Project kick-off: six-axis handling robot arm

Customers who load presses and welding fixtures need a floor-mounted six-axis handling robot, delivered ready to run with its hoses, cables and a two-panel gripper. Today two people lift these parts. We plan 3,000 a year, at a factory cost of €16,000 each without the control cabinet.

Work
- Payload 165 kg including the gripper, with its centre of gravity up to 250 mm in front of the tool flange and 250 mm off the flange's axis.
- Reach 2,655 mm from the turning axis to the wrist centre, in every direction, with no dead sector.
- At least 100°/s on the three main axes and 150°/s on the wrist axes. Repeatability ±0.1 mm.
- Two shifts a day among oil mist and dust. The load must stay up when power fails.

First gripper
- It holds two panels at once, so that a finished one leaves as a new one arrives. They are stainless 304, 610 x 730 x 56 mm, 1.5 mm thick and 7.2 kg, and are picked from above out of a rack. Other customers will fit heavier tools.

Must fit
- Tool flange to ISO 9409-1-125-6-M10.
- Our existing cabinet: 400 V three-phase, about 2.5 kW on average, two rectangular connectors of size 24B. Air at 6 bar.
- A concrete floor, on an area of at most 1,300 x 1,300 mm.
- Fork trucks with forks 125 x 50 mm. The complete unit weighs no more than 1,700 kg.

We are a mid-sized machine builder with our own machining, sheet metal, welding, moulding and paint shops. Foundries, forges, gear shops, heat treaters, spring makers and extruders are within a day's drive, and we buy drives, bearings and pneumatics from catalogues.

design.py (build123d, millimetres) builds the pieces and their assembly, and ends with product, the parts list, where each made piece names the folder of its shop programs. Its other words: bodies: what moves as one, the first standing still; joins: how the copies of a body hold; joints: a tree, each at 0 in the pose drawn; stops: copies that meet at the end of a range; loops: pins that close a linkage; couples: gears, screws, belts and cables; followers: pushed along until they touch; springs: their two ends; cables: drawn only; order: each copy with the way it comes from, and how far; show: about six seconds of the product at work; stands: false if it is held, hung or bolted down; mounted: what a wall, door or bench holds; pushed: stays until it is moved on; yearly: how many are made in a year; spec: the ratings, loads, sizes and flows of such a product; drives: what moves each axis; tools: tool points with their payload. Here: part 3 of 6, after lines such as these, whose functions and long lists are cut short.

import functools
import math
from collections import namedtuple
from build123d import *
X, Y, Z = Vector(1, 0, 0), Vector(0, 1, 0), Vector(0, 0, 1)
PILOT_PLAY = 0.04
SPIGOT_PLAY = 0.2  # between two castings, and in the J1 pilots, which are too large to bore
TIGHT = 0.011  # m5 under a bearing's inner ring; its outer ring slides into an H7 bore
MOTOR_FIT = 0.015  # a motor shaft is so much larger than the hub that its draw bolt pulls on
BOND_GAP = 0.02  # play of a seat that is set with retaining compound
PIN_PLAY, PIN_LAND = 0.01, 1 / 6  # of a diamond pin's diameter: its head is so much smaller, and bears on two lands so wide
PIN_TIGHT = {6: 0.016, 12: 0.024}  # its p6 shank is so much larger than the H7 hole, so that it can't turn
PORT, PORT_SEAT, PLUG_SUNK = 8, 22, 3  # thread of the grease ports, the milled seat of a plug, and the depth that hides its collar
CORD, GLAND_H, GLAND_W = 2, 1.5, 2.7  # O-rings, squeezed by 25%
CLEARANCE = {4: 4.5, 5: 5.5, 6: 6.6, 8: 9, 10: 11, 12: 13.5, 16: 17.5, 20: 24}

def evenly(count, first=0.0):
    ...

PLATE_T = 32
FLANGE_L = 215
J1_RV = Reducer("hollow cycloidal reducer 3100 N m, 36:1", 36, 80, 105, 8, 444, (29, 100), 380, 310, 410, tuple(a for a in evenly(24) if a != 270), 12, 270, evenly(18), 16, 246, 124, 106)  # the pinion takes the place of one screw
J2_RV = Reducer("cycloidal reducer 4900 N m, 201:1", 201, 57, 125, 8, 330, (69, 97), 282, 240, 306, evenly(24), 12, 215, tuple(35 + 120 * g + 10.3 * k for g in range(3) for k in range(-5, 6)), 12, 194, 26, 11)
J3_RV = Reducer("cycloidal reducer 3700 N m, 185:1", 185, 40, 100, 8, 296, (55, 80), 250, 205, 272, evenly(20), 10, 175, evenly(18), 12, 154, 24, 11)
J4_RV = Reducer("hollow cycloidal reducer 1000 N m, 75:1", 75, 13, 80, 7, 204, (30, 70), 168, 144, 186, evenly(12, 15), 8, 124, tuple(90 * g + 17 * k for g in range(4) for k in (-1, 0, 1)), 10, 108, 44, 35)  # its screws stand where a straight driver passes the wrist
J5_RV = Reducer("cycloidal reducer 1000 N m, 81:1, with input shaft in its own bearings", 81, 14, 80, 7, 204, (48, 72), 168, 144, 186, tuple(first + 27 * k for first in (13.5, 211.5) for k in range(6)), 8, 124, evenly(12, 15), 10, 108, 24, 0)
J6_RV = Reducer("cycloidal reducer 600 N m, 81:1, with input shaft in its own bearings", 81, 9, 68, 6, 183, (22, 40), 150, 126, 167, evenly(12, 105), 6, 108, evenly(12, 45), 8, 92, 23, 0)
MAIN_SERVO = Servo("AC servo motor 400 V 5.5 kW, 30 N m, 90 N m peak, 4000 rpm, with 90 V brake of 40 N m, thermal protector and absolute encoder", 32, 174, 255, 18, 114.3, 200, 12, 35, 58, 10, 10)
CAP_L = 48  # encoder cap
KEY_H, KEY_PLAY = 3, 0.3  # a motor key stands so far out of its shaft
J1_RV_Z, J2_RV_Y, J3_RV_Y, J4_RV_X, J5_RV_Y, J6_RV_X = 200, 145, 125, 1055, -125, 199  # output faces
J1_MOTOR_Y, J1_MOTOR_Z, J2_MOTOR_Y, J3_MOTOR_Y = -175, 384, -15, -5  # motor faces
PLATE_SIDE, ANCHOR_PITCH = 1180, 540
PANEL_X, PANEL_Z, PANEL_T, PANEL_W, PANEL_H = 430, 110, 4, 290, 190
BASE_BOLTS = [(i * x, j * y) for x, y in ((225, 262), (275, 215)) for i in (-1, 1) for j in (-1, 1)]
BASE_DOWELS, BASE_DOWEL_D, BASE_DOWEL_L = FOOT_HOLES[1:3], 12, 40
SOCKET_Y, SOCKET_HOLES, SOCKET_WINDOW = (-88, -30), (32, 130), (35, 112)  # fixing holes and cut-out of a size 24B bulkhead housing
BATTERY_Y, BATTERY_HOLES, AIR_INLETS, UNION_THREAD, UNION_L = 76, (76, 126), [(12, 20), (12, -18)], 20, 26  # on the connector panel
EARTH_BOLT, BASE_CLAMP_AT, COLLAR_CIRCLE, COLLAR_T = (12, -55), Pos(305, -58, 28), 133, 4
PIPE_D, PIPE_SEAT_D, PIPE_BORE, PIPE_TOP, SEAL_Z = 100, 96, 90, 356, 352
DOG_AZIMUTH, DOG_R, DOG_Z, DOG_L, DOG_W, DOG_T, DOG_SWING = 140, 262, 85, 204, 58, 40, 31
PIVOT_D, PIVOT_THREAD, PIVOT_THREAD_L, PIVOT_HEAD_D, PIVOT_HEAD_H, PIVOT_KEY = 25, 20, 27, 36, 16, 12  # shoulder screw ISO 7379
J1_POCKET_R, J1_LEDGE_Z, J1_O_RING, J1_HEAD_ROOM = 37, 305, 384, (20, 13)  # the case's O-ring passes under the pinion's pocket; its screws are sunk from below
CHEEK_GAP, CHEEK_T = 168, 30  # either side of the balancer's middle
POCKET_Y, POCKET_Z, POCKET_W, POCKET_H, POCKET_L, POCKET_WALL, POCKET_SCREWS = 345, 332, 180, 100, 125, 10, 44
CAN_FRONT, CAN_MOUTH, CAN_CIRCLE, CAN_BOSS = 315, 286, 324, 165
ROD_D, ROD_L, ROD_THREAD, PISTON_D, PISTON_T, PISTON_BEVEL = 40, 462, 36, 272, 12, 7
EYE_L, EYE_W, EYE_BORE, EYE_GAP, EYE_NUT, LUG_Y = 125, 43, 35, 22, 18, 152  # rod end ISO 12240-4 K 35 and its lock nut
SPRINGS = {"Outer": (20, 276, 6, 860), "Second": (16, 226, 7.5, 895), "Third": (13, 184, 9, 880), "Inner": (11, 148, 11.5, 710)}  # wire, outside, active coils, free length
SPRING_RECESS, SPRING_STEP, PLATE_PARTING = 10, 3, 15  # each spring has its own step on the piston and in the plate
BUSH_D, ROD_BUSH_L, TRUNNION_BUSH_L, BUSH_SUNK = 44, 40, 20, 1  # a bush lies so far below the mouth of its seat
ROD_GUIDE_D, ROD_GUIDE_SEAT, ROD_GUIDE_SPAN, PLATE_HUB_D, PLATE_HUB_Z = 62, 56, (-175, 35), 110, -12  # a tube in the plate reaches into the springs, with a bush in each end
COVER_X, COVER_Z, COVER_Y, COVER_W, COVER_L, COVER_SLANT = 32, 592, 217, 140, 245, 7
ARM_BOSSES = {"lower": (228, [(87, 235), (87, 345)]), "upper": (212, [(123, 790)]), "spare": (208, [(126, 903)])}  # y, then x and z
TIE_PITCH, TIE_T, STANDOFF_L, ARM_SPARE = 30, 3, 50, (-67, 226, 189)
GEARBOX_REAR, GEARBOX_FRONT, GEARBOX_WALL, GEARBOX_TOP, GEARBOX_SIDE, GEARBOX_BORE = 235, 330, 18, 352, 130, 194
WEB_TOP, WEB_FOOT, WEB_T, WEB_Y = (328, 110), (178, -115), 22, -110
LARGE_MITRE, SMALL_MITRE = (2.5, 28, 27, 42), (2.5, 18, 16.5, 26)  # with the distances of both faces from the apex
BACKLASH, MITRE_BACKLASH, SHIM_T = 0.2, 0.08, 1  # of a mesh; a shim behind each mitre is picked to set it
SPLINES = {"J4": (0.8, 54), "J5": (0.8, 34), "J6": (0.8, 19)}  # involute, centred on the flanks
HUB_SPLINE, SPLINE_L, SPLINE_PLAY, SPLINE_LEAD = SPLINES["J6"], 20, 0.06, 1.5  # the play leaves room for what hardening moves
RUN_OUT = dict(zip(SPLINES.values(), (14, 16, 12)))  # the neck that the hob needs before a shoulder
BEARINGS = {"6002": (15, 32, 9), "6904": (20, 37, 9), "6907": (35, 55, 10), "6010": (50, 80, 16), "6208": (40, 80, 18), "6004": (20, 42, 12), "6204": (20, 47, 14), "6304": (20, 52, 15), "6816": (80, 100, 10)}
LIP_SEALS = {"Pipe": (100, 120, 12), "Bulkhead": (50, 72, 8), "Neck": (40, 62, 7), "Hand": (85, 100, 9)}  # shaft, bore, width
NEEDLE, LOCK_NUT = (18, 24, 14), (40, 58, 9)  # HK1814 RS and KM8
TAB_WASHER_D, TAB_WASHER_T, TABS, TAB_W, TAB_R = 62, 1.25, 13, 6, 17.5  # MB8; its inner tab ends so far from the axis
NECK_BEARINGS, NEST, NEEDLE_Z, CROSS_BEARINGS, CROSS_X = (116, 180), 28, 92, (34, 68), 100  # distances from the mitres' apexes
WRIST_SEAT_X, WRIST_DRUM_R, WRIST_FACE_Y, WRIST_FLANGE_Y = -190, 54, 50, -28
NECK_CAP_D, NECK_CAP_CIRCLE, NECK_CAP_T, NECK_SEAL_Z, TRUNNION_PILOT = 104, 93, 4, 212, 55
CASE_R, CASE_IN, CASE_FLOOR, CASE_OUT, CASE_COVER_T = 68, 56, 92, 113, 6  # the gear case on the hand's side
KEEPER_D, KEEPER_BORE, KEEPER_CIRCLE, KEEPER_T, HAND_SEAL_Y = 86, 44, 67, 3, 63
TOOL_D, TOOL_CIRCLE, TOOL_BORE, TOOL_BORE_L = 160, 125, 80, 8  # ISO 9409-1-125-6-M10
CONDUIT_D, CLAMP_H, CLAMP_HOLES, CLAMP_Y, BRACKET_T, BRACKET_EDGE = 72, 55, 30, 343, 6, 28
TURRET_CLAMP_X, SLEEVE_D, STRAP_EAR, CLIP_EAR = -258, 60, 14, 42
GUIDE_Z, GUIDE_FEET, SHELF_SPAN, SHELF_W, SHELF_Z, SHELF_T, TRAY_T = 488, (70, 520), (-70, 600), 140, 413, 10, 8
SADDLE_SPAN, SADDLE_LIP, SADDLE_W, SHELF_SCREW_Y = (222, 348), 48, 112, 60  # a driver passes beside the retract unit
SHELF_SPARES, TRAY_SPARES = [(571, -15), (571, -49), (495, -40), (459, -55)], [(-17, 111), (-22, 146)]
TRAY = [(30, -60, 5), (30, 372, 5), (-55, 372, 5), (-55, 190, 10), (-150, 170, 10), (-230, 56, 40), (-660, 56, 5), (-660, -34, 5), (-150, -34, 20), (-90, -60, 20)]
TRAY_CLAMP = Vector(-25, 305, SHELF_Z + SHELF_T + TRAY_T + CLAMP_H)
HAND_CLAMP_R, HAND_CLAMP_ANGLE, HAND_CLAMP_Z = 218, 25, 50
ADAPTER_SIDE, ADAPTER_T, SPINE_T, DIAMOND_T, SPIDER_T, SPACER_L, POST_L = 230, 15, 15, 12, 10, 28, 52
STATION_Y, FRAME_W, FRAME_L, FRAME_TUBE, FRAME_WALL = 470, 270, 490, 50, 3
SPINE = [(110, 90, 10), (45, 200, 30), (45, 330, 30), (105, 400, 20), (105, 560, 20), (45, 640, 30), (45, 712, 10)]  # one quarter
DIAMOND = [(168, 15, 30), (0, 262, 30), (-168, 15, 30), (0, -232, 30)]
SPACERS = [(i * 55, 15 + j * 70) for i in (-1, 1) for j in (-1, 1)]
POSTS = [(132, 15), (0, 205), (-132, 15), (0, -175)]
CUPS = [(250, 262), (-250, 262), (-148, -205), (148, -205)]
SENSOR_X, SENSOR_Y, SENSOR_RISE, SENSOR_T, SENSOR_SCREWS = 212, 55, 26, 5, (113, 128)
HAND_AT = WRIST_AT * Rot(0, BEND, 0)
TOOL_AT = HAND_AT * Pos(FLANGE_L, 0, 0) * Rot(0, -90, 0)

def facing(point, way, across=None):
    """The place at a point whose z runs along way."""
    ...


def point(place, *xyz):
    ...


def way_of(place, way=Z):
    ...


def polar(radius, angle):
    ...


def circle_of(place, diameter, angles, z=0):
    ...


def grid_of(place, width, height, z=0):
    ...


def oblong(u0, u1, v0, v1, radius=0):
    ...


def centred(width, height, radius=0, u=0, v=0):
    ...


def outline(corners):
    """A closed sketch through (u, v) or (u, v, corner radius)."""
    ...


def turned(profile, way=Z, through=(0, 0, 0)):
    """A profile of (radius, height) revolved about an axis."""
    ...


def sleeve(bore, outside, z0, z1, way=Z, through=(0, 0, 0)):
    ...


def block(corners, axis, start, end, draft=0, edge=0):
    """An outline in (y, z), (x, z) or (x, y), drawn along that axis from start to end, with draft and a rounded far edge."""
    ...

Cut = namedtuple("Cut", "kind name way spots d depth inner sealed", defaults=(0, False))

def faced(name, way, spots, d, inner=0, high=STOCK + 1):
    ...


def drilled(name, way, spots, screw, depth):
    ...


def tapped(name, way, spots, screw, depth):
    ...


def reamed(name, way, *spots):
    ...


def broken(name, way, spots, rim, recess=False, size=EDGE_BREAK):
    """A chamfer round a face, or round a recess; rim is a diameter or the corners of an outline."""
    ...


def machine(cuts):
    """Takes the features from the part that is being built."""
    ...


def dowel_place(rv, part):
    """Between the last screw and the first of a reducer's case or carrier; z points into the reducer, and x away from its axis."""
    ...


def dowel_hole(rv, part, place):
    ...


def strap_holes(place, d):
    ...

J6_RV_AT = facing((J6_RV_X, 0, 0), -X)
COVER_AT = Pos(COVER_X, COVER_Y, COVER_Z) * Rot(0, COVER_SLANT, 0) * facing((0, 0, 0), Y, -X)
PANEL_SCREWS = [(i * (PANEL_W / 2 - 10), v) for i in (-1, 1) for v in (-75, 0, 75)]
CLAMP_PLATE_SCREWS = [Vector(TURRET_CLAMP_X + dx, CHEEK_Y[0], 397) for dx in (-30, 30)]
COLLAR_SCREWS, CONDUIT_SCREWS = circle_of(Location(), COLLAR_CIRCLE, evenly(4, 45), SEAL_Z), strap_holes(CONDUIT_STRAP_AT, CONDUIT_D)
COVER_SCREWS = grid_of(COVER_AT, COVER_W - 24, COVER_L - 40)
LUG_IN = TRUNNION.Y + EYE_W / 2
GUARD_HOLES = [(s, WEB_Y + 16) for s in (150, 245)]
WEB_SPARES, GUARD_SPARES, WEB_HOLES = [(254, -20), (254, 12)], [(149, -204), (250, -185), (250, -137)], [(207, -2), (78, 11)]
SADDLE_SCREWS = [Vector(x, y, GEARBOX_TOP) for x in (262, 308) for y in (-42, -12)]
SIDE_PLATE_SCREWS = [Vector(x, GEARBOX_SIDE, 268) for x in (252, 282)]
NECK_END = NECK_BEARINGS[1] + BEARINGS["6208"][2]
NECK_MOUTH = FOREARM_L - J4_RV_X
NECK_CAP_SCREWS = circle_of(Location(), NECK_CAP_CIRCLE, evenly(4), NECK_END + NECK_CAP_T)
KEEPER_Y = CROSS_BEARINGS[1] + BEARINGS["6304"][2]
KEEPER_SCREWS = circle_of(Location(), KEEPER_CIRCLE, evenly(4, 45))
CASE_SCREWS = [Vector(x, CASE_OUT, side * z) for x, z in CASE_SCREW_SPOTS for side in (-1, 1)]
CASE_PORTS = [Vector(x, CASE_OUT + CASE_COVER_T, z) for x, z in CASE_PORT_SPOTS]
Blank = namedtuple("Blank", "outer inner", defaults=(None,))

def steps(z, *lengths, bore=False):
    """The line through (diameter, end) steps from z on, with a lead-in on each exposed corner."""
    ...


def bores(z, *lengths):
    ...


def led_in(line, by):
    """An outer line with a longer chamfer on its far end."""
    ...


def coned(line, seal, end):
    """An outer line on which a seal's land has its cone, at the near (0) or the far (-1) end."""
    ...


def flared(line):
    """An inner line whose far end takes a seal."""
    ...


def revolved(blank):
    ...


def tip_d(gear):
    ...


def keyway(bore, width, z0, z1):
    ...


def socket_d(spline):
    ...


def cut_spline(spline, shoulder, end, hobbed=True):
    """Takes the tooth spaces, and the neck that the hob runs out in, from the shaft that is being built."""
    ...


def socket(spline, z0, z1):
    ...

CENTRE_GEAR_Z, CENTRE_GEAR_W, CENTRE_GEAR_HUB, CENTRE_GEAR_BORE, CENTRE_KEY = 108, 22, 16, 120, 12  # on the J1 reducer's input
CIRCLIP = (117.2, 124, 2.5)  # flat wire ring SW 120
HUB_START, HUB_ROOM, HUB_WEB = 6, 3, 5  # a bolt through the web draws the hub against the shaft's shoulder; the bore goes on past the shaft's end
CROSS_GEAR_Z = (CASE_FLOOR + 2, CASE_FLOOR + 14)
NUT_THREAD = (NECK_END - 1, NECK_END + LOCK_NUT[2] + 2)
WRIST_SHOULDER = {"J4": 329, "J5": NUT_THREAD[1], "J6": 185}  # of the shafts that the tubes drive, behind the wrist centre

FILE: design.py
def mitre_flank(mitre):
    """One flank of a tooth space from root to tip, in the plane 1 mm from the apex: a spherical involute of 20 degrees."""
    module, teeth = mitre[:2]
    pitch = math.radians(45)
    base = math.asin(math.sin(pitch) * math.cos(math.radians(20)))
    involute = lambda cone: math.acos(math.cos(cone) / math.cos(base)) / math.sin(base) - math.acos(math.tan(base) / math.tan(cone))
    half = (math.pi + MITRE_BACKLASH / module) / 2 / teeth - involute(pitch)
    cones = [pitch + math.atan(height * math.sqrt(2) / teeth) for height in (-1.2, -0.65, 0, 0.9)]
    return [Vector(polar(math.tan(cone), math.degrees(half + involute(max(cone, base))))) for cone in cones]


def mitre_head(mitre):
    """Stub teeth; the heel is trimmed to 1 over the pitch diameter, to pass the bearing seats."""
    module, teeth, front, back = mitre
    r, rise = module * teeth / 2, 0.8 * module / math.sqrt(2)
    slope = (r + rise) / (r - rise)
    return [(front * slope, front), (r + 0.5, (r + 0.5) / slope), (r + 0.5, back)]


def mitre_shaft_line(mitre, *lengths):
    return mitre_head(mitre) + [(lengths[0][0] / 2, mitre[3])] + steps(mitre[3], *lengths)[2:]


def mitre_wheel_blank(mitre):
    return Blank(mitre_head(mitre), bores(mitre[2], (socket_d(HUB_SPLINE), mitre[3])))


MitreShaft = namedtuple("MitreShaft", "mitre spline shoulder blank cuts slot", defaults=(None,))

TAB_SLOT = (TAB_W, TAB_R - 0.5, NECK_END - 1, NUT_THREAD[1] + 1)  # for the lock washer: width, radius of its floor, and the centres of its ends
WRIST_STUBS = {j: (tip_d(SPLINES[j]), WRIST_SHOULDER[j] + RUN_OUT[SPLINES[j]] + SPLINE_L) for j in ("J5", "J6")}
NEEDLE_SEAT, NEEDLE_END, NEST_END = NEEDLE[1] - 0.02, NEEDLE_Z + NEEDLE[2], NEST + BEARINGS["6004"][2]  # the drawn cup's seat is N6
DRAW = 0.5  # a shaft ends so far inside the hub that its end screw clamps
J5_MITRE_PINION = MitreShaft(LARGE_MITRE, SPLINES["J5"], WRIST_SHOULDER["J5"],
                             Blank(led_in(mitre_shaft_line(LARGE_MITRE, (52, NECK_BEARINGS[0] - SHIM_T), (40 + TIGHT, NUT_THREAD[0]), (LOCK_NUT[0], NUT_THREAD[1]), WRIST_STUBS["J5"]), SPLINE_LEAD),
                                   bores(LARGE_MITRE[2], (42 + BOND_GAP, NEST_END), (36, NEST_END + 1), (NEEDLE_SEAT, NEEDLE_END), (21, WRIST_STUBS["J5"][1]))), [], TAB_SLOT)
J6_MITRE_PINION = MitreShaft(SMALL_MITRE, SPLINES["J6"], WRIST_SHOULDER["J6"],
                             Blank(led_in(mitre_shaft_line(SMALL_MITRE, (28, NEST - SHIM_T), (20 + TIGHT, NEST_END), (NEEDLE[0], NEEDLE_END + 4), (17.5, WRIST_SHOULDER["J6"]), WRIST_STUBS["J6"]), SPLINE_LEAD)),
                             [Cut("drill", "centre hole", Z, [Z * WRIST_STUBS["J6"][1]], 4, 4)])
J6_MITRE_SHAFT = MitreShaft(SMALL_MITRE, HUB_SPLINE, KEEPER_Y - 1,
                            Blank(mitre_shaft_line(SMALL_MITRE, (28, CROSS_BEARINGS[0] - SHIM_T), (20 + TIGHT, KEEPER_Y - 1), (tip_d(HUB_SPLINE), CROSS_GEAR_Z[1] - DRAW))),
                            [tapped("end screw", Z, [Z * (CROSS_GEAR_Z[1] - DRAW)], 6, 12)])


def mitre_spaces(mitre):
    right = mitre_flank(mitre)
    left = [Vector(p.X, -p.Y) for p in right]
    with BuildPart() as space:
        for z in (mitre[2] - 1, mitre[3] + 1):
            with BuildSketch(Plane.XY.offset(z)):
                with BuildLine():
                    for flank in (right, left):
                        ThreePointArc(*(p * z for p in flank[1:]))
                    Polyline(*(p * z for p in (right[1], right[0], left[0], left[1])))
                    Line(right[-1] * z, left[-1] * z)
                make_face()
        loft(ruled=True)
    return [Rot(0, 0, a) * space.part for a in evenly(mitre[1], 180 / mitre[1])]


def make_mitre_shaft(shaft):
    with BuildPart() as gear:
        add(revolved(shaft.blank))
        add(mitre_spaces(shaft.mitre), mode=Mode.SUBTRACT)
        cut_spline(shaft.spline, shaft.shoulder, shaft.blank.outer[-1][1])
        machine(shaft.cuts)
        if shaft.slot:
            width, floor, start, end = shaft.slot
            with BuildSketch(Plane.YZ.offset(floor)):
                SlotCenterPoint((0, (start + end) / 2), (0, end), width)
            extrude(amount=width, mode=Mode.SUBTRACT)
    return gear.part


def make_mitre_wheel(mitre):
    with BuildPart() as gear:
        add(revolved(mitre_wheel_blank(mitre)))
        add([*mitre_spaces(mitre), socket(HUB_SPLINE, *mitre[2:])], mode=Mode.SUBTRACT)
    return gear.part


def spacer_blank(bore, outside, length):
    return Blank(steps(0, (outside, length)), bores(0, (bore, length)))


NECK_SPACER_Z, CROSS_SPACER_Z = NECK_BEARINGS[0] + BEARINGS["6208"][2], CROSS_BEARINGS[0] + BEARINGS["6204"][2]
INNER_SPACER = spacer_blank(40.1, 49, NECK_BEARINGS[1] - NECK_SPACER_Z)
OUTER_SPACER = spacer_blank(72, 79.9, NECK_BEARINGS[1] - NECK_SPACER_Z)
CROSS_SPACER = spacer_blank(20.1, 27, CROSS_BEARINGS[1] - CROSS_SPACER_Z)
NECK_CAP_END = NECK_SEAL_Z + LIP_SEALS["Neck"][2] + 1
NECK_CAP = Blank(steps(NECK_END, (NECK_CAP_D - SPIGOT_PLAY, NECK_END + NECK_CAP_T), (78, NECK_CAP_END)), flared(bores(NECK_END, (70, NUT_THREAD[1] + 1), (50, NECK_SEAL_Z), (LIP_SEALS["Neck"][1], NECK_CAP_END))))
NECK_CAP_HOLES = [drilled("cap screws", Z, NECK_CAP_SCREWS, 5, NECK_CAP_T + 1)]
SUPPORT_Y = KEEPER_Y - BEARINGS["6816"][2]
WRIST_TRUNNION = Blank(coned(steps(CROSS_BEARINGS[0], (TRUNNION_PILOT - PILOT_PLAY, WRIST_FACE_Y), (LIP_SEALS["Hand"][0], SUPPORT_Y), (80 + TIGHT, KEEPER_Y)), "Hand", 0),
                       bores(CROSS_BEARINGS[0], (BEARINGS["6204"][1], CROSS_BEARINGS[1]), (BEARINGS["6304"][1], KEEPER_Y)))
WRIST_TRUNNION_HOLES = [drilled("keeper screws", Z, [p + Z * KEEPER_Y for p in KEEPER_SCREWS], 6, KEEPER_Y - WRIST_FACE_Y + 1)]
SPIGOT_SHANK, SPINE_PILOT, TOOL_DOWEL_L = 20, 16, 35  # spigot and dowel reach through the adapter into the spine plate
CENTRING_SPIGOT = Blank(steps(2 - ADAPTER_T - SPINE_T, (SPINE_PILOT - PILOT_PLAY, 1 - ADAPTER_T), (SPIGOT_SHANK + 0.05, 0), (TOOL_BORE - PILOT_PLAY, 7)))
TOOL_T = FLANGE_L - J6_RV_X
TOOL_FLANGE = Blank(steps(0, (TOOL_D, TOOL_T), (J6_RV.pocket_d - PILOT_PLAY, TOOL_T + 2)))
TOOL_SCREWS, TOOL_DOWEL = circle_of(Location(), TOOL_CIRCLE, evenly(6, 30)), Vector(TOOL_CIRCLE / 2, 0, 0)
FLANGE_SEATS = circle_of(Location(), J6_RV.out_circle, J6_RV.out_angles, 9)
TOOL_JIG = [tapped("tool screws", -Z, TOOL_SCREWS, 10, 22), Cut("ream", "dowel hole", -Z, [TOOL_DOWEL], 10, 12),
            dowel_hole(J6_RV, "carrier", TOOL_AT.inverse() * HAND_AT * J6_RV_AT), reamed("J6 mastering hole", X, (TOOL_D / 2, 0, TOOL_T / 2))]
J6_OUTLET = Vector(0, -28, TOOL_BORE_L + PLUG_SUNK)  # between two of the reducer's planets; its plug lies flush in the centring bore's floor
TOOL_CUTS = [Cut("bore", "centring bore", -Z, [(0, 0, 0)], TOOL_BORE, TOOL_BORE_L), faced("screw seats", -Z, FLANGE_SEATS, 15, high=9), faced("grease plug seat", -Z, [J6_OUTLET], 16, high=PLUG_SUNK),
             drilled("carrier screws", -Z, FLANGE_SEATS, 8, 10), tapped("J6 grease outlet", -Z, [J6_OUTLET], PORT, 10)]
TRUNNION_REACH, CAP_T = CHEEK_GAP + CHEEK_T + 2 - CAN_BOSS - 0.2, 12
TRUNNION_PIN = Blank(steps(-54, (39.95, -TRUNNION_REACH), (50 - PILOT_PLAY, 0), (96, CAP_T)))
CAP_SEATS = circle_of(Location(), 74, evenly(6), 6)
TRUNNION_CUTS = [faced("screw seats", Z, CAP_SEATS, 15, high=6), drilled("cap screws", Z, CAP_SEATS, 8, 7), tapped("puller thread", Z, [Z * CAP_T], 6, 12)]
BALANCER_PIN = Blank(steps(LUG_IN - EYE_W - 4, (44, LUG_IN - EYE_W), (EYE_BORE - PILOT_PLAY, LUG_Y - 2), (20, LUG_Y + 33)))
ROD_END_THREAD, PISTON_BORE, PISTON_HUB, ROD_HEAD = EYE_GAP + 50, 41, SPRING_STEP * len(SPRINGS), (50, 8 - PISTON_T)
BALANCER_ROD = Blank(steps(-PISTON_T, ROD_HEAD, (PISTON_BORE + 0.05, PISTON_HUB), (ROD_D - 0.05, ROD_L), (ROD_THREAD, ROD_L + ROD_END_THREAD)))  # its head takes the springs' force
ROD_CENTRE = [Cut("drill", "centre hole", Z, [Z * (ROD_L + ROD_END_THREAD)], 5, 4.5)]
ROD_BUSH_Z = (ROD_GUIDE_SPAN[0] + BUSH_SUNK, ROD_GUIDE_SPAN[1] - ROD_BUSH_L - BUSH_SUNK)
ROD_GUIDE = Blank(steps(ROD_GUIDE_SPAN[0], (ROD_GUIDE_D, PLATE_HUB_Z), (ROD_GUIDE_SEAT + 0.06, ROD_GUIDE_SPAN[1])),
                  bores(ROD_GUIDE_SPAN[0], (BUSH_D, ROD_BUSH_Z[0] + ROD_BUSH_L), (ROD_D + 2, ROD_BUSH_Z[1]), (BUSH_D, ROD_GUIDE_SPAN[1])))
PISTON = Blank([(PISTON_D / 2 - PISTON_BEVEL, -PISTON_T), (PISTON_D / 2, PISTON_BEVEL - PISTON_T),
                *steps(-PISTON_T, (PISTON_D, 0), *((outside - 2 * wire - 2, k * SPRING_STEP) for k, (wire, outside, _, _) in enumerate(SPRINGS.values(), 1)))[2:]],
               bores(-PISTON_T, (ROD_HEAD[0] + 1, ROD_HEAD[1]), (PISTON_BORE, PISTON_HUB)))
GRIPPER_SPACER = Blank([(10, 0), (10, SPACER_L)], [(5, 0), (5, SPACER_L)])
POST = Blank(steps(0, (20, POST_L - 5), (36, POST_L), (12, POST_L + 30)))
POST_HOLE = [tapped("foot screw", -Z, [(0, 0, 0)], 8, 18)]


# ======== tube pieces
POCKET_HOLES = [drilled("screw holes", -Z, circle_of(Location(), POCKET_SCREWS, (0, 180)), 16, POCKET_WALL + 1)]
POCKET_WINDOW, POCKET_CORNER = (84, 46), 2 * POCKET_WALL
FRAME_SCREW_X = (-25, 25)
FRAME_SPOTS = [(x, 0, FRAME_TUBE / 2) for x in FRAME_SCREW_X]
FRAME_HOLES = [drilled("frame screws", Z, FRAME_SPOTS, 10, FRAME_TUBE + 1), Cut("drill", "room for the heads", Z, FRAME_SPOTS, 18, FRAME_WALL + 1)]  # the screws clamp the lower wall only


def box_section(width, height, wall, corner, length, lift=0):
    return block(centred(width, height, corner, 0, lift), "x", -length / 2, length / 2) - block(centred(width - 2 * wall, height - 2 * wall, corner - wall, 0, lift), "x", -length, length)


def make_fork_pocket():
    with BuildPart() as pocket:
        add(box_section(POCKET_H, POCKET_W, POCKET_WALL, POCKET_CORNER, POCKET_L, POCKET_W / 2))
        with BuildSketch(Plane.XY.offset(POCKET_W)):
            SlotOverall(*POCKET_WINDOW)
        extrude(amount=-POCKET_WALL, mode=Mode.SUBTRACT)
        machine(POCKET_HOLES)
    return pocket.part


def make_frame_tube(length, cuts=()):
    half = FRAME_TUBE / 2
    with BuildPart() as tube:
        add(box_section(FRAME_TUBE, FRAME_TUBE, FRAME_WALL, 2 * FRAME_WALL, length + 2))
        add(block([(-length / 2 - half, 2 * half), (0, half - length / 2), (length / 2 + half, 2 * half)], "z", -2 * half, 2 * half), mode=Mode.INTERSECT)  # mitres
        machine(cuts)
    return tube.part


# ======== sheet and plate pieces: an outline or a diameter, laser-cut holes (x, y, d), bends across x (middle, angle) and drilled features
Sheet = namedtuple("Sheet", "t corners holes bends cuts", defaults=((), ()))
K_FACTOR = 0.38


def allowance(t, angle):
    return math.radians(abs(angle)) * t * (1 + K_FACTOR)


def unfolded(t, *legs):
    """From (length, angle) legs along the underside: the bends, and where in the flat each following leg is measured from."""
    bends, starts, x = [], [], 0
    for length, angle in legs:
        setback = (2 * t if angle > 0 else t) * math.tan(math.radians(abs(angle)) / 2)
        bends.append((x + length - setback + allowance(t, angle) / 2, angle))
        x += length - 2 * setback + allowance(t, angle)
        starts.append(x)
    return bends, starts


def flat_of(sheet):
    with BuildSketch() as flat:
        add(outline(sheet.corners)) if isinstance(sheet.corners, list) else Circle(sheet.corners / 2)
        for x, y, d in sheet.holes:
            with Locations((x, y)):
                RectangleRounded(*d, 3, mode=Mode.SUBTRACT) if isinstance(d, tuple) else Circle(d / 2, mode=Mode.SUBTRACT)
    return flat.sketch


def make_sheet(sheet):
    flat, t, place, x = flat_of(sheet), sheet.t, Location(), -1000
    strip = lambda a, b: flat & outline(oblong(a, b, -1000, 1000))
    with BuildPart() as piece:
        for middle, angle in sheet.bends:
            start, end, centre = middle - allowance(t, angle) / 2, middle + allowance(t, angle) / 2, 2 * t if angle > 0 else -t
            extrude(place * strip(x, start), t)
            span = strip(start, end).bounding_box()
            revolve(place * (Plane.YZ.offset(start) * outline(oblong(span.min.Y, span.max.Y, 0, t))), Axis(point(place, start, 0, centre), -Y * angle), abs(angle))
            place, x = place * Pos(start, 0, centre) * Rot(0, -angle, 0) * Pos(-end, 0, -centre), end
        extrude(place * strip(x, 1000), t)
        machine(sheet.cuts)
    return piece.part


def holes_at(spots, screw, place=Location()):
    return [(*tuple(point(place.inverse(), spot))[:2], CLEARANCE[screw]) for spot in spots]


def both_rims(t, corners):
    """The chamfers of a plate that is too long for the tumbler."""
    return [broken("top face", Z, [Z * t], corners), broken("underside", -Z, [(0, 0, 0)], [(x, -y, r) for x, y, r in corners[::-1]])]


def octagon(side, cut):
    a, b = side / 2, side / 2 - cut
    return [(a, -b), (a, b), (b, a), (-b, a), (-a, b), (-a, -b), (-b, -a), (b, -a)]


ANCHORS = [Vector(i * ANCHOR_PITCH, j * ANCHOR_PITCH, PLATE_T) for i in (-1, 0, 1) for j in (-1, 0, 1) if i or j]
PLATE_OUTLINE, PLATE_BREAK = octagon(PLATE_SIDE, 14), 1.5  # the chamfer is wider than a plasma cut strays
PLATE_TOOLING = grid_of(Location(), 300, 300, PLATE_T)  # under the base
FLOOR_PLATE = Sheet(PLATE_T, PLATE_OUTLINE, [], cuts=[drilled("anchor holes", Z, ANCHORS, 20, PLATE_T + 1), tapped("base screws", Z, [(*p, PLATE_T) for p in BASE_BOLTS], 20, PLATE_T + 6),
                                                      Cut("ream", "base dowels", Z, [(*p, PLATE_T) for p in BASE_DOWELS], BASE_DOWEL_D, BASE_DOWEL_L / 2 + 2),
                                                      Cut("drill", "tooling holes", Z, PLATE_TOOLING, 8, PLATE_T + 1), broken("top face", Z, [Z * PLATE_T], PLATE_OUTLINE, size=PLATE_BREAK)])
STOP_DOG = Sheet(DOG_T, [(-DOG_W / 2, -DOG_W / 2, DOG_W / 2 - 1), (DOG_L, -DOG_W / 2, 8), (DOG_L, DOG_W / 2, 8), (-DOG_W / 2, DOG_W / 2, DOG_W / 2 - 1)], [], cuts=[Cut("drill", "pivot hole", Z, [Z * DOG_T], PIVOT_D + 0.5, DOG_T + 1)])
KEEPER = Sheet(KEEPER_T, KEEPER_D, [(0, 0, KEEPER_BORE), *holes_at(KEEPER_SCREWS, 6)])
TIE_PLATE = Sheet(TIE_T, oblong(-10, 24, -26, 26, 5), [*((0, side * TIE_PITCH / 2, CLEARANCE[6]) for side in (-1, 1)), (14, 0, (7, 22))])
SOCKET_SCREWS = [p for y in SOCKET_Y for p in grid_of(Pos(y, 0, PANEL_T), *SOCKET_HOLES)]
BATTERY_SCREWS = grid_of(Pos(BATTERY_Y, 0, PANEL_T), *BATTERY_HOLES)
CONNECTOR_PANEL = Sheet(PANEL_T, centred(PANEL_W, PANEL_H, 8), [*((*p, CLEARANCE[6]) for p in PANEL_SCREWS), *((y, 0, SOCKET_WINDOW) for y in SOCKET_Y), (BATTERY_Y, 45, 16), *((*p, UNION_THREAD + 0.5) for p in AIR_INLETS), (*EARTH_BOLT, CLEARANCE[6])],
                        cuts=[tapped("socket screws", Z, SOCKET_SCREWS + BATTERY_SCREWS, 4, 6)])
ARM_COVER = Sheet(3, centred(COVER_W, COVER_L, 12), holes_at(COVER_SCREWS, 6, COVER_AT))
CASE_COVER_AT = facing((0, CASE_OUT, 0), Y)
CASE_COVER = Sheet(CASE_COVER_T, oblong(-CASE_R, CROSS_X + CASE_R, -CASE_R, CASE_R, CASE_R - 1), holes_at(CASE_SCREWS, 5, CASE_COVER_AT),
                   cuts=[tapped("grease ports", Z, [point(CASE_COVER_AT.inverse(), p) for p in CASE_PORTS], PORT, CASE_COVER_T + 3)])
SIDE_PLATE_AT = facing((0, GEARBOX_SIDE, 0), Y, -X)
SIDE_PLATE_T, GUARD_T = 5, 4
ELBOW_CLIP_AT = SIDE_PLATE_AT * Pos(-150, 264, SIDE_PLATE_T) * Rot(0, 0, -90)
SIDE_PLATE = Sheet(SIDE_PLATE_T, [(-298, 250, 6), (-50, 250, 6), (-50, 322, 6), (-236, 322, 6), (-298, 288, 6)], holes_at(SIDE_PLATE_SCREWS, 6, SIDE_PLATE_AT) + holes_at([ELBOW_CLIP_AT.position], 8, SIDE_PLATE_AT),
                   cuts=[tapped("spare thread", Z, [(-60, 312, SIDE_PLATE_T)], 6, SIDE_PLATE_T + 3)])
GUARD_BENDS, GUARD_LEGS = unfolded(GUARD_T, (272, 18), (66, -76))
GUARD = Sheet(GUARD_T, oblong(128, GUARD_LEGS[1] + 180, -272, WEB_Y + 30, 6), [(*p, CLEARANCE[6]) for p in GUARD_HOLES], GUARD_BENDS, [tapped("spare threads", Z, [(*p, GUARD_T) for p in GUARD_SPARES], 6, GUARD_T + 3)])


def clamp_bracket(bolts, reach):
    """An angle whose foot takes the bolts and whose leg carries a conduit clamp."""
    bends, (leg,) = unfolded(BRACKET_T, (BRACKET_EDGE, 90))
    half, end = max(bolts) + 28, leg + reach + 28
    return Sheet(BRACKET_T, [(-16, -half, 4), (14, -half, 2), (14, -22), (end, -22, 4), (end, 22, 4), (14, 22), (14, half, 2), (-16, half, 4)],
                 [*((0, y, CLEARANCE[12]) for y in bolts), *((leg + reach + s * CLAMP_HOLES / 2, 0, CLEARANCE[8]) for s in (-1, 1))], bends)


BRACKET_AT = {**{name: facing((spots[0][0], y, (spots[0][1] + spots[-1][1]) / 2), Y, -X) for name, (y, spots) in ARM_BOSSES.items() if name != "spare"},
              "turret": facing((CLAMP_PLATE_SCREWS[0] + CLAMP_PLATE_SCREWS[1]) / 2, Y, Z)}
BRACKET_BOLTS = {"lower": (-55, 55), "upper": (0,), "turret": (-30, 30)}
BRACKETS = {name: clamp_bracket(BRACKET_BOLTS[name], CLAMP_Y - at.position.Y) for name, at in BRACKET_AT.items()}
SADDLE_H = SHELF_Z - GEARBOX_TOP - BRACKET_T
SADDLE_AT = Pos(SADDLE_SPAN[0] - SADDLE_LIP, 0, SHELF_Z - BRACKET_T)
SADDLE_BENDS, SADDLE_LEGS = unfolded(BRACKET_T, (SADDLE_LIP, -90), (SADDLE_H, 90), (SADDLE_SPAN[1] - SADDLE_SPAN[0], 90), (SADDLE_H, -90))
SHELF_SCREWS = [Vector(x, y, SHELF_Z + SHELF_T) for x in (SADDLE_SPAN[0] - 34, SADDLE_SPAN[1] + 34) for y in (-SHELF_SCREW_Y, SHELF_SCREW_Y)]
SADDLE_L, SADDLE_EAR = SADDLE_LEGS[3] + SADDLE_LIP, 28
SADDLE_EDGE = [(0, SHELF_W / 2, 5), (SADDLE_EAR, SHELF_W / 2, 5), (SADDLE_EAR, SADDLE_W / 2, 5), (SADDLE_L - SADDLE_EAR, SADDLE_W / 2, 5), (SADDLE_L - SADDLE_EAR, SHELF_W / 2, 5), (SADDLE_L, SHELF_W / 2, 5)]
SADDLE = Sheet(BRACKET_T, [(u, -v, r) for u, v, r in SADDLE_EDGE] + SADDLE_EDGE[::-1], [(SADDLE_LEGS[1] + p.X - SADDLE_SPAN[0], p.Y, CLEARANCE[10]) for p in SADDLE_SCREWS], SADDLE_BENDS,
               [drilled("shelf screws", Z, [p - SADDLE_AT.position - Z * SHELF_T for p in SHELF_SCREWS], 8, BRACKET_T + 1)])
TRAY_SCREWS = grid_of(Pos(-35, 0, SHELF_T), 40, 96)
GUIDE_SCREWS = [Vector(x, y, 0) for x in GUIDE_FEET for y in (-25, 25)]
SHELF_OUTLINE = oblong(*SHELF_SPAN, -SHELF_W / 2, SHELF_W / 2, 6)
SHELF = Sheet(SHELF_T, SHELF_OUTLINE, [],
              cuts=[drilled("screw holes", Z, [(x, y, SHELF_T) for x, y, *_ in SHELF_SCREWS + GUIDE_SCREWS + SHELF_SPARES], 8, SHELF_T + 1), tapped("tray screws", Z, TRAY_SCREWS, 8, SHELF_T + 3),
                    *both_rims(SHELF_T, SHELF_OUTLINE)])
TRAY_CLAMP_AT = Pos(TRAY_CLAMP - Z * CLAMP_H)
TRAY_PLATE = Sheet(TRAY_T, TRAY, holes_at(TRAY_SCREWS + TRAY_SPARES + circle_of(TRAY_CLAMP_AT, CLAMP_HOLES, (90, 270)), 8), cuts=both_rims(TRAY_T, TRAY))
OUTRIGGER_AT = Rot(0, 0, HAND_CLAMP_ANGLE)
OUTRIGGER_SCREWS, HAND_CLAMP_SCREWS = ([point(OUTRIGGER_AT, r, y, 0) for y in (-17, 17)] for r in (101, HAND_CLAMP_R - 60))
OUTRIGGER = Sheet(BRACKET_T, oblong(86, HAND_CLAMP_R - 46, -34, 34, 5), holes_at(OUTRIGGER_SCREWS + HAND_CLAMP_SCREWS, 8, OUTRIGGER_AT))
ADAPTER_SCREWS = grid_of(Location(), 120, 180)  # they keep the gripper in one piece
ADAPTER = Sheet(ADAPTER_T, centred(ADAPTER_SIDE, ADAPTER_SIDE, 8), [], cuts=[drilled("tool screws", Z, [p + Z * ADAPTER_T for p in TOOL_SCREWS], 10, ADAPTER_T + 1), Cut("ream", "dowel hole", Z, [TOOL_DOWEL + Z * ADAPTER_T], 10, ADAPTER_T + 2),
                                                                              Cut("ream", "spigot hole", Z, [Z * ADAPTER_T], SPIGOT_SHANK, ADAPTER_T + 2), tapped("outrigger and spine screws", Z, [p + Z * ADAPTER_T for p in OUTRIGGER_SCREWS + ADAPTER_SCREWS], 8, ADAPTER_T + 3)])
FRAME_SCREWS = [Vector(x, side * (STATION_Y + end * (FRAME_L - FRAME_TUBE) / 2), SPINE_T) for side in (1, -1) for end in (-1, 1) for x in FRAME_SCREW_X]
SPINE_HALF = SPINE + [(-x, y, r) for x, y, r in SPINE[::-1]]
SPINE_OUTLINE = SPINE_HALF + [(-x, -y, r) for x, y, r in SPINE_HALF]
SPINE_PLATE = Sheet(SPINE_T, SPINE_OUTLINE, [],
                    cuts=[drilled("tool screws", Z, [p + Z * SPINE_T for p in TOOL_SCREWS], 10, SPINE_T + 1), tapped("frame screws", Z, FRAME_SCREWS, 10, SPINE_T + 4),
                          Cut("ream", "pilot hole", Z, [Z * SPINE_T], SPINE_PILOT, SPINE_T + 2), Cut("ream", "dowel hole", Z, [TOOL_DOWEL + Z * SPINE_T], 10, SPINE_T + 2),
                          drilled("adapter screws", Z, [p + Z * SPINE_T for p in ADAPTER_SCREWS], 8, SPINE_T + 1),
                          drilled("spacer screws", Z, [(x, side * (STATION_Y + y), SPINE_T) for side in (1, -1) for x, y in SPACERS], 8, SPINE_T + 1),
                          *both_rims(SPINE_T, SPINE_OUTLINE)])
DIAMOND_PLATE = Sheet(DIAMOND_T, DIAMOND, [(*p, CLEARANCE[12]) for p in POSTS],
                      cuts=[tapped("spacer screws", Z, [(*p, DIAMOND_T) for p in SPACERS], 8, DIAMOND_T + 3), tapped("sensor screws", Z, [(s * x, SENSOR_Y, DIAMOND_T) for s in (-1, 1) for x in SENSOR_SCREWS], 6, DIAMOND_T + 3),
                            *both_rims(DIAMOND_T, DIAMOND)])
SPIDER_HALF = [(62, -200, 10), (138, -232, 12), (176, -214, 12), (166, -178, 12), (96, -120, 30), (160, 0, 20), (160, 110, 40), (280, 254, 14), (256, 290, 14), (110, 196, 40), (40, 230, 20)]
EJECTOR_SCREWS = circle_of(Pos(0, 0, SPIDER_T), 104, (90, 270))
SPIDER_OUTLINE = SPIDER_HALF + [(-x, y, r) for x, y, r in SPIDER_HALF[::-1]]
SPIDER = Sheet(SPIDER_T, SPIDER_OUTLINE, [(*p, 14.5) for p in CUPS],
               cuts=[drilled("post screws", Z, [(*p, SPIDER_T) for p in POSTS], 8, SPIDER_T + 1), tapped("ejector screws", Z, EJECTOR_SCREWS, 6, SPIDER_T + 3), *both_rims(SPIDER_T, SPIDER_OUTLINE)])
SENSOR_BENDS, SENSOR_LEGS = unfolded(SENSOR_T, (SENSOR_X - 28, 90), (SENSOR_RISE, -90))
SENSOR_BRACKET = Sheet(SENSOR_T, oblong(SENSOR_SCREWS[0] - 11, SENSOR_LEGS[1] + 46, -15, 15, 4), [*((x, 0, CLEARANCE[6]) for x in SENSOR_SCREWS), (SENSOR_LEGS[1] + 28, 0, 18.5)], SENSOR_BENDS)


# ======== bought reducers; teeth, lobes and ring pins aren't drawn
INPUT_D = {J1_RV: 124, J2_RV: 50, J3_RV: 50, J4_RV: 44, J5_RV: 20, J6_RV: 20}
INPUT_MITRES = {J5_RV: (LARGE_MITRE, -J5_RV_Y), J6_RV: (SMALL_MITRE, J6_RV_X - CROSS_X)}  # the mitre on the input shaft, and its apex
INPUT_BEARING = BEARINGS["6004"]
SUN_Z, GROOVE_Z = 3, 4.5


def ring_d(rv):
    return (rv.carrier_d + rv.body_d) / 2


def planet_d(rv):
    return (rv.pocket_d - rv.sun_d) / 2 - 1


def crank_places(rv):
    return [Pos(*polar((rv.sun_d + planet_d(rv) + 0.5) / 2, a)) for a in evenly(3)]


def pillars(rv, play):
    return [Pos(*polar((rv.carrier_d + INPUT_D[rv]) / 4, a)) * sleeve(0, 0.16 * rv.carrier_d + play, 0.4 * rv.width, 0.8 * rv.width) for a in evenly(3, 60)]


def input_bearing_z(rv):
    return [share * rv.width - INPUT_BEARING[2] for share in (0.43, 1)]


def own_dowel_hole(rv, part):
    at = dowel_place(rv, part)
    return reamed("dowel", -way_of(at), at.position)


def carrier_threads(rv):
    return tapped("output", -Z, circle_of(Location(), rv.out_circle, rv.out_angles), rv.out_screw, 1.75 * rv.out_screw)


def case_holes(rv):
    spots = circle_of(Location(), rv.case_circle, rv.case_angles, rv.flange[1])
    return drilled("case", Z, spots, rv.case_screw, rv.flange[1] - rv.flange[0] + 1)


def case_screw_seats(rv):
    return circle_of(Location(), rv.case_circle, rv.case_angles, rv.flange[0] + J1_HEAD_ROOM[1] * (rv is J1_RV))

@functools.cache
def make_reducer_case(rv):
    (z0, z1), body, pilot = rv.flange, rv.body_d / 2, (rv.body_d - PILOT_PLAY) / 2
    with BuildPart() as case:
        add(turned([(ring_d(rv) / 2, rv.lip), (body, rv.lip), (body, z0), (rv.flange_d / 2, z0), (rv.flange_d / 2, z1), (pilot, z1), (pilot, rv.width - 1), (pilot - 1, rv.width), (ring_d(rv) / 2, rv.width)]))
        if rv is J1_RV:
            add(sleeve(J1_O_RING, J1_O_RING + 2 * GLAND_W, z1 - GLAND_H, z1), mode=Mode.SUBTRACT)
            machine([faced("counterbores", -Z, case_screw_seats(rv), J1_HEAD_ROOM[0], high=J1_HEAD_ROOM[1])])
        else:
            add(sleeve(rv.body_d - 2 * GLAND_H, rv.body_d, z1 + GROOVE_Z - GLAND_W / 2, z1 + GROOVE_Z + GLAND_W / 2), mode=Mode.SUBTRACT)
        machine([case_holes(rv), own_dowel_hole(rv, "case")])
    return case.part


@functools.cache
def make_reducer_carrier(rv):
    w, d = rv.width, rv.carrier_d - PILOT_PLAY
    with BuildPart() as carrier:
        add([sleeve(INPUT_D[rv] + 0.1, d, 0, 0.43 * w), sleeve(INPUT_D[rv] + 0.1, d, 0.77 * w, w), *pillars(rv, 0)])
        add([sleeve(0, rv.pocket_d, 0, 0.2 * w), *(at * sleeve(0, 0.3 * planet_d(rv), 0, w) for at in crank_places(rv))], mode=Mode.SUBTRACT)
        if rv in INPUT_MITRES:
            add(sleeve(0, INPUT_BEARING[1], input_bearing_z(rv)[0], w), mode=Mode.SUBTRACT)
        machine([carrier_threads(rv), own_dowel_hole(rv, "carrier")])
    return carrier.part


@functools.cache
def make_crankshaft(rv):
    w, d = rv.width, planet_d(rv)
    with BuildPart() as crank:
        add([sleeve(0, d, SUN_Z, 0.2 * w - 0.5), sleeve(0, 0.3 * d, SUN_Z, w - 1), sleeve(0, 0.42 * d, 0.44 * w, 0.76 * w)])
    return crank.part


@functools.cache
def make_cycloid_disc(rv):
    w = rv.width
    with BuildPart() as disc:
        add(sleeve(INPUT_D[rv] + 4, ring_d(rv) - 3, 0.45 * w, 0.59 * w))
        add([*pillars(rv, 4), *(at * sleeve(0, 0.42 * planet_d(rv), 0, w) for at in crank_places(rv))], mode=Mode.SUBTRACT)
    return disc.part


@functools.cache
def make_ring(bore, outside, width):
    with BuildPart() as ring:
        add(sleeve(bore, outside, 0, width))
    return ring.part


def crankshafts(place, rv):
    return [place * at * make_crankshaft(rv) for at in crank_places(rv)]


def cycloid_discs(place, rv):
    return [place * Pos(0, 0, k * rv.width) * make_cycloid_disc(rv) for k in (0, 0.16)]


def main_bearings(place, rv):
    return [place * Pos(0, 0, k * rv.width) * make_ring(rv.carrier_d, ring_d(rv), 0.18 * rv.width) for k in (0.25, 0.78)]


def input_bearings(place, rv):
    bore, outside, width = INPUT_BEARING
    return [place * Pos(0, 0, z) * make_ring(bore + PILOT_PLAY, outside, width) for z in input_bearing_z(rv)]


@functools.cache
def make_reducer_seal(rv):
    """Its lip is drawn free, inside the carrier that it presses on."""
    shaft, seat, w = rv.carrier_d / 2, ring_d(rv) / 2, 0.1 * rv.width
    with BuildPart() as seal:
        add(turned([(shaft + share * (seat - shaft), rv.lip + z * w) for share, z in ((0.2, 0), (1, 0), (1, 1), (0.7, 1), (0.7, 0.4), (0.4, 0.4), (0.3, 1), (0.1, 1), (-0.12, 0.75))]))
    return seal.part


def shaft_tip(rv):
    return (J2_RV_Y - J2_MOTOR_Y if rv is J2_RV else J3_RV_Y - J3_MOTOR_Y) - MAIN_SERVO.shaft_l


def input_thread(rv):
    mitre, apex = INPUT_MITRES[rv]
    return tapped("end screw", Z, [Z * (apex - mitre[2] - DRAW)], 6, 12)


@functools.cache
def make_reducer_input(rv):
    w, d = rv.width, INPUT_D[rv]
    with BuildPart() as gear:
        add(sleeve(rv.bore, rv.sun_d, SUN_Z, 0.2 * w - 0.5 if rv in INPUT_MITRES else w))
        if rv is J1_RV:
            groove, top = CENTRE_GEAR_Z + CENTRE_GEAR_HUB, CENTRE_GEAR_Z + CENTRE_GEAR_W + 1
            add([sleeve(rv.bore, d, w, CENTRE_GEAR_Z), sleeve(rv.bore, CENTRE_GEAR_BORE + 0.04, w, top), block(oblong(rv.bore / 2 + 2, CENTRE_GEAR_BORE / 2 + KEY_H, -CENTRE_KEY / 2, CENTRE_KEY / 2), "z", CENTRE_GEAR_Z, groove)])
            add(sleeve(*CIRCLIP[:2], groove, groove + CIRCLIP[2] + 0.15), mode=Mode.SUBTRACT)
        elif rv is J4_RV:
            shoulder = WRIST_SHOULDER["J4"] - NECK_MOUTH
            lands = steps(NECK_SEAL_Z - 1 - NECK_MOUTH, (LIP_SEALS["Neck"][0], SUN_Z), (d, w + 0.2), (LIP_SEALS["Bulkhead"][0], shoulder), (tip_d(SPLINES["J4"]), shoulder + SPLINE_L))
            add(revolved(Blank(led_in(coned(coned(lands, "Neck", 0), "Bulkhead", -1), SPLINE_LEAD), bores(lands[0][1], (rv.bore, lands[-1][1])))))
            cut_spline(SPLINES["J4"], shoulder, shoulder + SPLINE_L, 0)
        elif rv in INPUT_MITRES:
            mitre, apex = INPUT_MITRES[rv]
            shoulder, end = apex - mitre[3] - SHIM_T, input_thread(rv).spots[0].Z
            add(revolved(Blank(steps(SUN_Z, (d, w + 0.2), (25, shoulder), (tip_d(HUB_SPLINE), end)))))
            cut_spline(HUB_SPLINE, shoulder, end, 0)
            machine([input_thread(rv)])
        else:
            tip, end = shaft_tip(rv), shaft_tip(rv) + MAIN_SERVO.shaft_l - 8
            add(sleeve(rv.bore, d, tip - 10, end))
            add([sleeve(0, MAIN_SERVO.shaft_d, tip, end), keyway(MAIN_SERVO.shaft_d, MAIN_SERVO.key_w, tip, end)], mode=Mode.SUBTRACT)
        if rv not in (J2_RV, J3_RV):
            add(sleeve(d - 1, d + 3, 0.43 * w + 0.05, (input_bearing_z(rv)[1] if rv in INPUT_MITRES else 0.77 * w) - 0.05))  # the collar between its two bearings
    return gear.part


# ======== bought servo motors: the flange face is z = 0 and the shaft points up
BRAKE_L, END_WALL, SOCKET_H, PLUG_RISE, PLUG_L = 40, 12, 10, 22, 38
SOCKET_THREAD = {"power": 23, "encoder": 17}


def cap_r(servo):
    return 0.4 * servo.side


def socket_place(servo, lead):
    """Where a plug seats: power and brake on the frame, the encoder on its cap."""
    return facing((servo.side / 2 + SOCKET_H, 0, 34 - servo.length) if lead == "power" else (cap_r(servo) + SOCKET_H, 0, -servo.length - CAP_L / 2), X, Z)


def motor_socket(servo, lead):
    d = SOCKET_THREAD[lead]
    return socket_place(servo, lead) * (block(centred(d + 7, d + 7, 3), "z", -SOCKET_H - 3, 0) + sleeve(d - 5, d, 0, 10))


@functools.cache
def make_motor_frame(servo):
    inside, waist = 0.86 * servo.side, servo.circle / 2 - 0.75 * servo.screw - 2
    with BuildPart() as frame:
        add(block(centred(servo.side, servo.side, 12), "z", 0, -servo.flange))
        add(block(octagon(servo.side, servo.side - waist * math.sqrt(2)), "z", -servo.flange, -servo.length, edge=3))
        add([revolved(Blank(steps(-1, (servo.pilot - PILOT_PLAY, 5)))), motor_socket(servo, "power")])
        add([sleeve(0, inside, END_WALL - servo.length, -servo.flange - 4), sleeve(0, servo.shaft_d + 5.05, -servo.length, 5)], mode=Mode.SUBTRACT)
        machine([drilled("flange", Z, circle_of(Location(), servo.circle, evenly(4, 45)), servo.screw, servo.flange + 1)])
    return frame.part


def draw_thread(servo):
    return tapped("draw bolt", Z, [Z * servo.shaft_l], servo.bolt, 2.5 * servo.bolt)


def winding_span(servo):
    return END_WALL + BRAKE_L + 14 - servo.length, -servo.flange - 12


@functools.cache
def make_motor_rotor(servo):
    d = servo.shaft_d
    with BuildPart() as rotor:
        add([revolved(Blank(steps(0, (d + MOTOR_FIT, servo.shaft_l)))), sleeve(0, d + 5, -servo.length - 10, HUB_START), sleeve(0, 0.52 * servo.side, *winding_span(servo)), sleeve(0, d + 30, -servo.length - 12, -servo.length - 0.2)])
        add(sleeve(0, d + 12, winding_span(servo)[1], -servo.flange - 4.2))
        add(block(oblong(0, d / 2 + KEY_H, -servo.key_w / 2, servo.key_w / 2), "z", 10, servo.shaft_l - 2))
        machine([draw_thread(servo)])
    return rotor.part


@functools.cache
def make_motor_stator(servo):
    with BuildPart() as stator:
        add(sleeve(0.52 * servo.side + 2, 0.86 * servo.side, *winding_span(servo)))
    return stator.part


@functools.cache
def make_motor_brake(servo):
    with BuildPart() as brake:
        add(sleeve(servo.shaft_d + 6, 0.78 * servo.side, END_WALL - servo.length, END_WALL + BRAKE_L - servo.length))
    return brake.part


@functools.cache
def make_encoder_board(servo):
    with BuildPart() as board:
        add([sleeve(0, 2 * cap_r(servo) - 6, -servo.length - 18, -servo.length - 16.4), block(centred(14, 14, 0, servo.shaft_d / 2), "z", -servo.length - 17, -servo.length - 13)])
    return board.part


@functools.cache
def make_encoder_cap(servo):
    r, z = cap_r(servo), -servo.length
    with BuildPart() as cap:
        add([turned([(0, z - CAP_L), (r, z - CAP_L, 10), (r, z - 8), (r + 5, z - 8), (r + 5, z), (0, z)]), motor_socket(servo, "encoder")])
        add(turned([(0, z - CAP_L + 3), (r - 3, z - CAP_L + 3, 7), (r - 3, z), (0, z)]), mode=Mode.SUBTRACT)
    return cap.part


@functools.cache
def make_plug(lead):
    """A keyed angle plug; its cable leaves along x."""
    d = SOCKET_THREAD[lead]
    with BuildPart() as plug:
        add([turned([(0, 0), (d / 2 + 3, 0), (d / 2 + 3, PLUG_RISE + d / 2 + 1, 5), (0, PLUG_RISE + d / 2 + 1)]), sleeve(0, d - 2, 0, PLUG_L, X, (0, 0, PLUG_RISE))])
        add(sleeve(0, d, 0, 11), mode=Mode.SUBTRACT)
    return plug.part


# ======== standard parts
HEADS = {"ISO4762": {4: (7, 4, 3), 5: (8.5, 5, 4), 6: (10, 6, 5), 8: (13, 8, 6), 10: (16, 10, 8), 12: (18, 12, 10), 16: (24, 16, 14), 20: (30, 20, 17)},
         "ISO7380": {4: (7.6, 2.2, 2.5), 6: (10.5, 3.3, 4), 8: (14, 4.4, 5)}, "ISO4017": {12: (18, 7.5, 0)}, "DIN908": {8: (14, 3, 4)}}  # across, high, key


def hexagon(across, z0, z1):
    return block([polar(across / math.sqrt(3), a) for a in evenly(6)], "z", z0, z1)


@functools.cache
def make_screw(standard, d, length):
    across, high, key = HEADS[standard][d]
    r = across / 2
    with BuildPart() as screw:
        add(turned([(0, -length), (d / 2 - 0.6, -length), (d / 2, 0.6 - length), (d / 2, 0), (0, 0)]))
        if standard == "ISO4017":
            add(hexagon(across, 0, high))
        else:
            add(turned([(0, 0), (r, 0), *([(r, 0.3 * high), (0.5 * r, high)] if standard == "ISO7380" else [(r, 0.9 * high), (0.88 * r, high)]), (0, high)]))
        if key:
            add(hexagon(key, high - 0.6 * key, high), mode=Mode.SUBTRACT)
    return screw.part


@functools.cache
def make_nut(d, across, high):
    with BuildPart() as nut:
        add(hexagon(across, 0, high))
        Hole(d / 2)
    return nut.part


LOCKING_NUTS = {6: (10, 5.2), 8: (13, 6.8), 12: (18, 10.8), 20: (30, 18)}  # ISO 7040: across, and high without the insert


@functools.cache
def make_locking_nut(d):
    across, high = LOCKING_NUTS[d]
    with BuildPart() as nut:
        add([make_nut(d, across, high), turned([(d / 2, high), (0.47 * across, high), (0.4 * across, high + 0.3 * d), (d / 2, high + 0.3 * d)])])
    return nut.part


@functools.cache
def make_diamond_pin(d, length):
    """The shank, above z = 0, is pressed in; the head locates along y and gives way along x."""
    land, head = PIN_LAND * d / 2, d * (1 - PIN_PLAY)
    flank = [(land, -d), (land, -head / 2), (0.4 * d, 0), (land, head / 2), (land, d), (d, d), (d, -d)]
    with BuildPart() as pin:
        add(revolved(Blank(steps(-length / 2, (head, 0), (d + PIN_TIGHT[d], length / 2)))))
        add([Rot(0, 0, a) * block(flank, "z", 0, -length) for a in evenly(2)], mode=Mode.SUBTRACT)
    return pin.part


@functools.cache
def make_o_ring(bore):
    with BuildPart() as ring:
        Torus((bore + CORD) / 2, CORD / 2)
    return ring.part


CLIP_CENTRE = Pos(CLIP_EAR, 0, SLEEVE_D / 2 + 3)


@functools.cache
def make_harness_clip():
    with BuildPart() as clip:
        add([CLIP_CENTRE * sleeve(SLEEVE_D, SLEEVE_D + 5, -12, 12, Y), block(oblong(-9, CLIP_EAR - 2, -12, 12, 2), "z", 0, 3)])
        machine([drilled("ear", Z, [Z * 3], 8, 4)])
    return clip.part


def make_cable_collar():
    r, rim = CONDUIT_D / 2 + 1, PIPE_D / 2 + 2
    with BuildPart() as collar:
        add(turned([(rim, 0), (73, 0), (73, COLLAR_T), (60, COLLAR_T), (60, 12), (r + 9, 14), (r + 9, 28, 3), (r, 28, 4), (r, 7, 4), (rim, 7)]))
        machine([drilled("flange", Z, [p + Z * (COLLAR_T - SEAL_Z) for p in COLLAR_SCREWS], 5, COLLAR_T + 1)])
    return collar.part


def make_circlip():
    with BuildPart() as clip:
        add(make_ring(*CIRCLIP))
        add(block(oblong(0, CIRCLIP[1], -4, 4), "z", 0, CIRCLIP[2]), mode=Mode.SUBTRACT)
    return clip.part


def make_strap(d):
    r = d / 2
    with BuildPart() as strap:
        add([block([(-r - 3, 0), (r + 3, 0), (r + 3, d + 3, r + 2), (-r - 3, d + 3, r + 2)], "x", -12, 12), block(centred(24, d + 2 * STRAP_EAR + 22, 4), "z", 0, 3)])
        add(block([(-r, -1), (r, -1), (r, d, r - 1), (-r, d, r - 1)], "x", -13, 13), mode=Mode.SUBTRACT)
        machine([drilled("ears", Z, strap_holes(Pos(0, 0, 3), d), 8, 4)])
    return strap.part


def make_lock_nut():
    bore, r, high = LOCK_NUT[0] / 2, LOCK_NUT[1] / 2, LOCK_NUT[2]
    with BuildPart() as nut:
        add(turned([(bore, 0), (r - 4, 0), (r, 2), (r, high), (bore, high)]))
        with PolarLocations(r, 4):
            Box(5, 6, 3 * high, mode=Mode.SUBTRACT)
    return nut.part


def make_tab_washer():
    """Its inner tab lies in the shaft's slot, and one outer tab is bent into the nut's once that is tight."""
    t, bore, root, tip, half = TAB_WASHER_T, LOCK_NUT[0] / 2 + 0.05, LOCK_NUT[1] / 2 - 3.5, TAB_WASHER_D / 2, TAB_W / 2 - 0.1
    rise = (tip - root) * math.tan(math.radians(25))
    tab = block([(root - 1, 0), (root, 0), (tip, rise), (tip, rise + t), (root, t), (root - 1, t)], "y", -half, half)
    with BuildPart() as washer:
        add([sleeve(2 * bore, 2 * root - 1, 0, t), block(oblong(TAB_R, bore + 1, -half, half), "z", 0, t)])
        add([Rot(0, 0, a) * tab for a in evenly(TABS)[1:]])
        add(block([(root - 1, 0), (root + 2 * t, 0, 1.5 * t), (root + 2 * t, 6), (root + t, 6), (root + t, t, 0.5 * t), (root - 1, t)], "y", -half, half))
    return washer.part
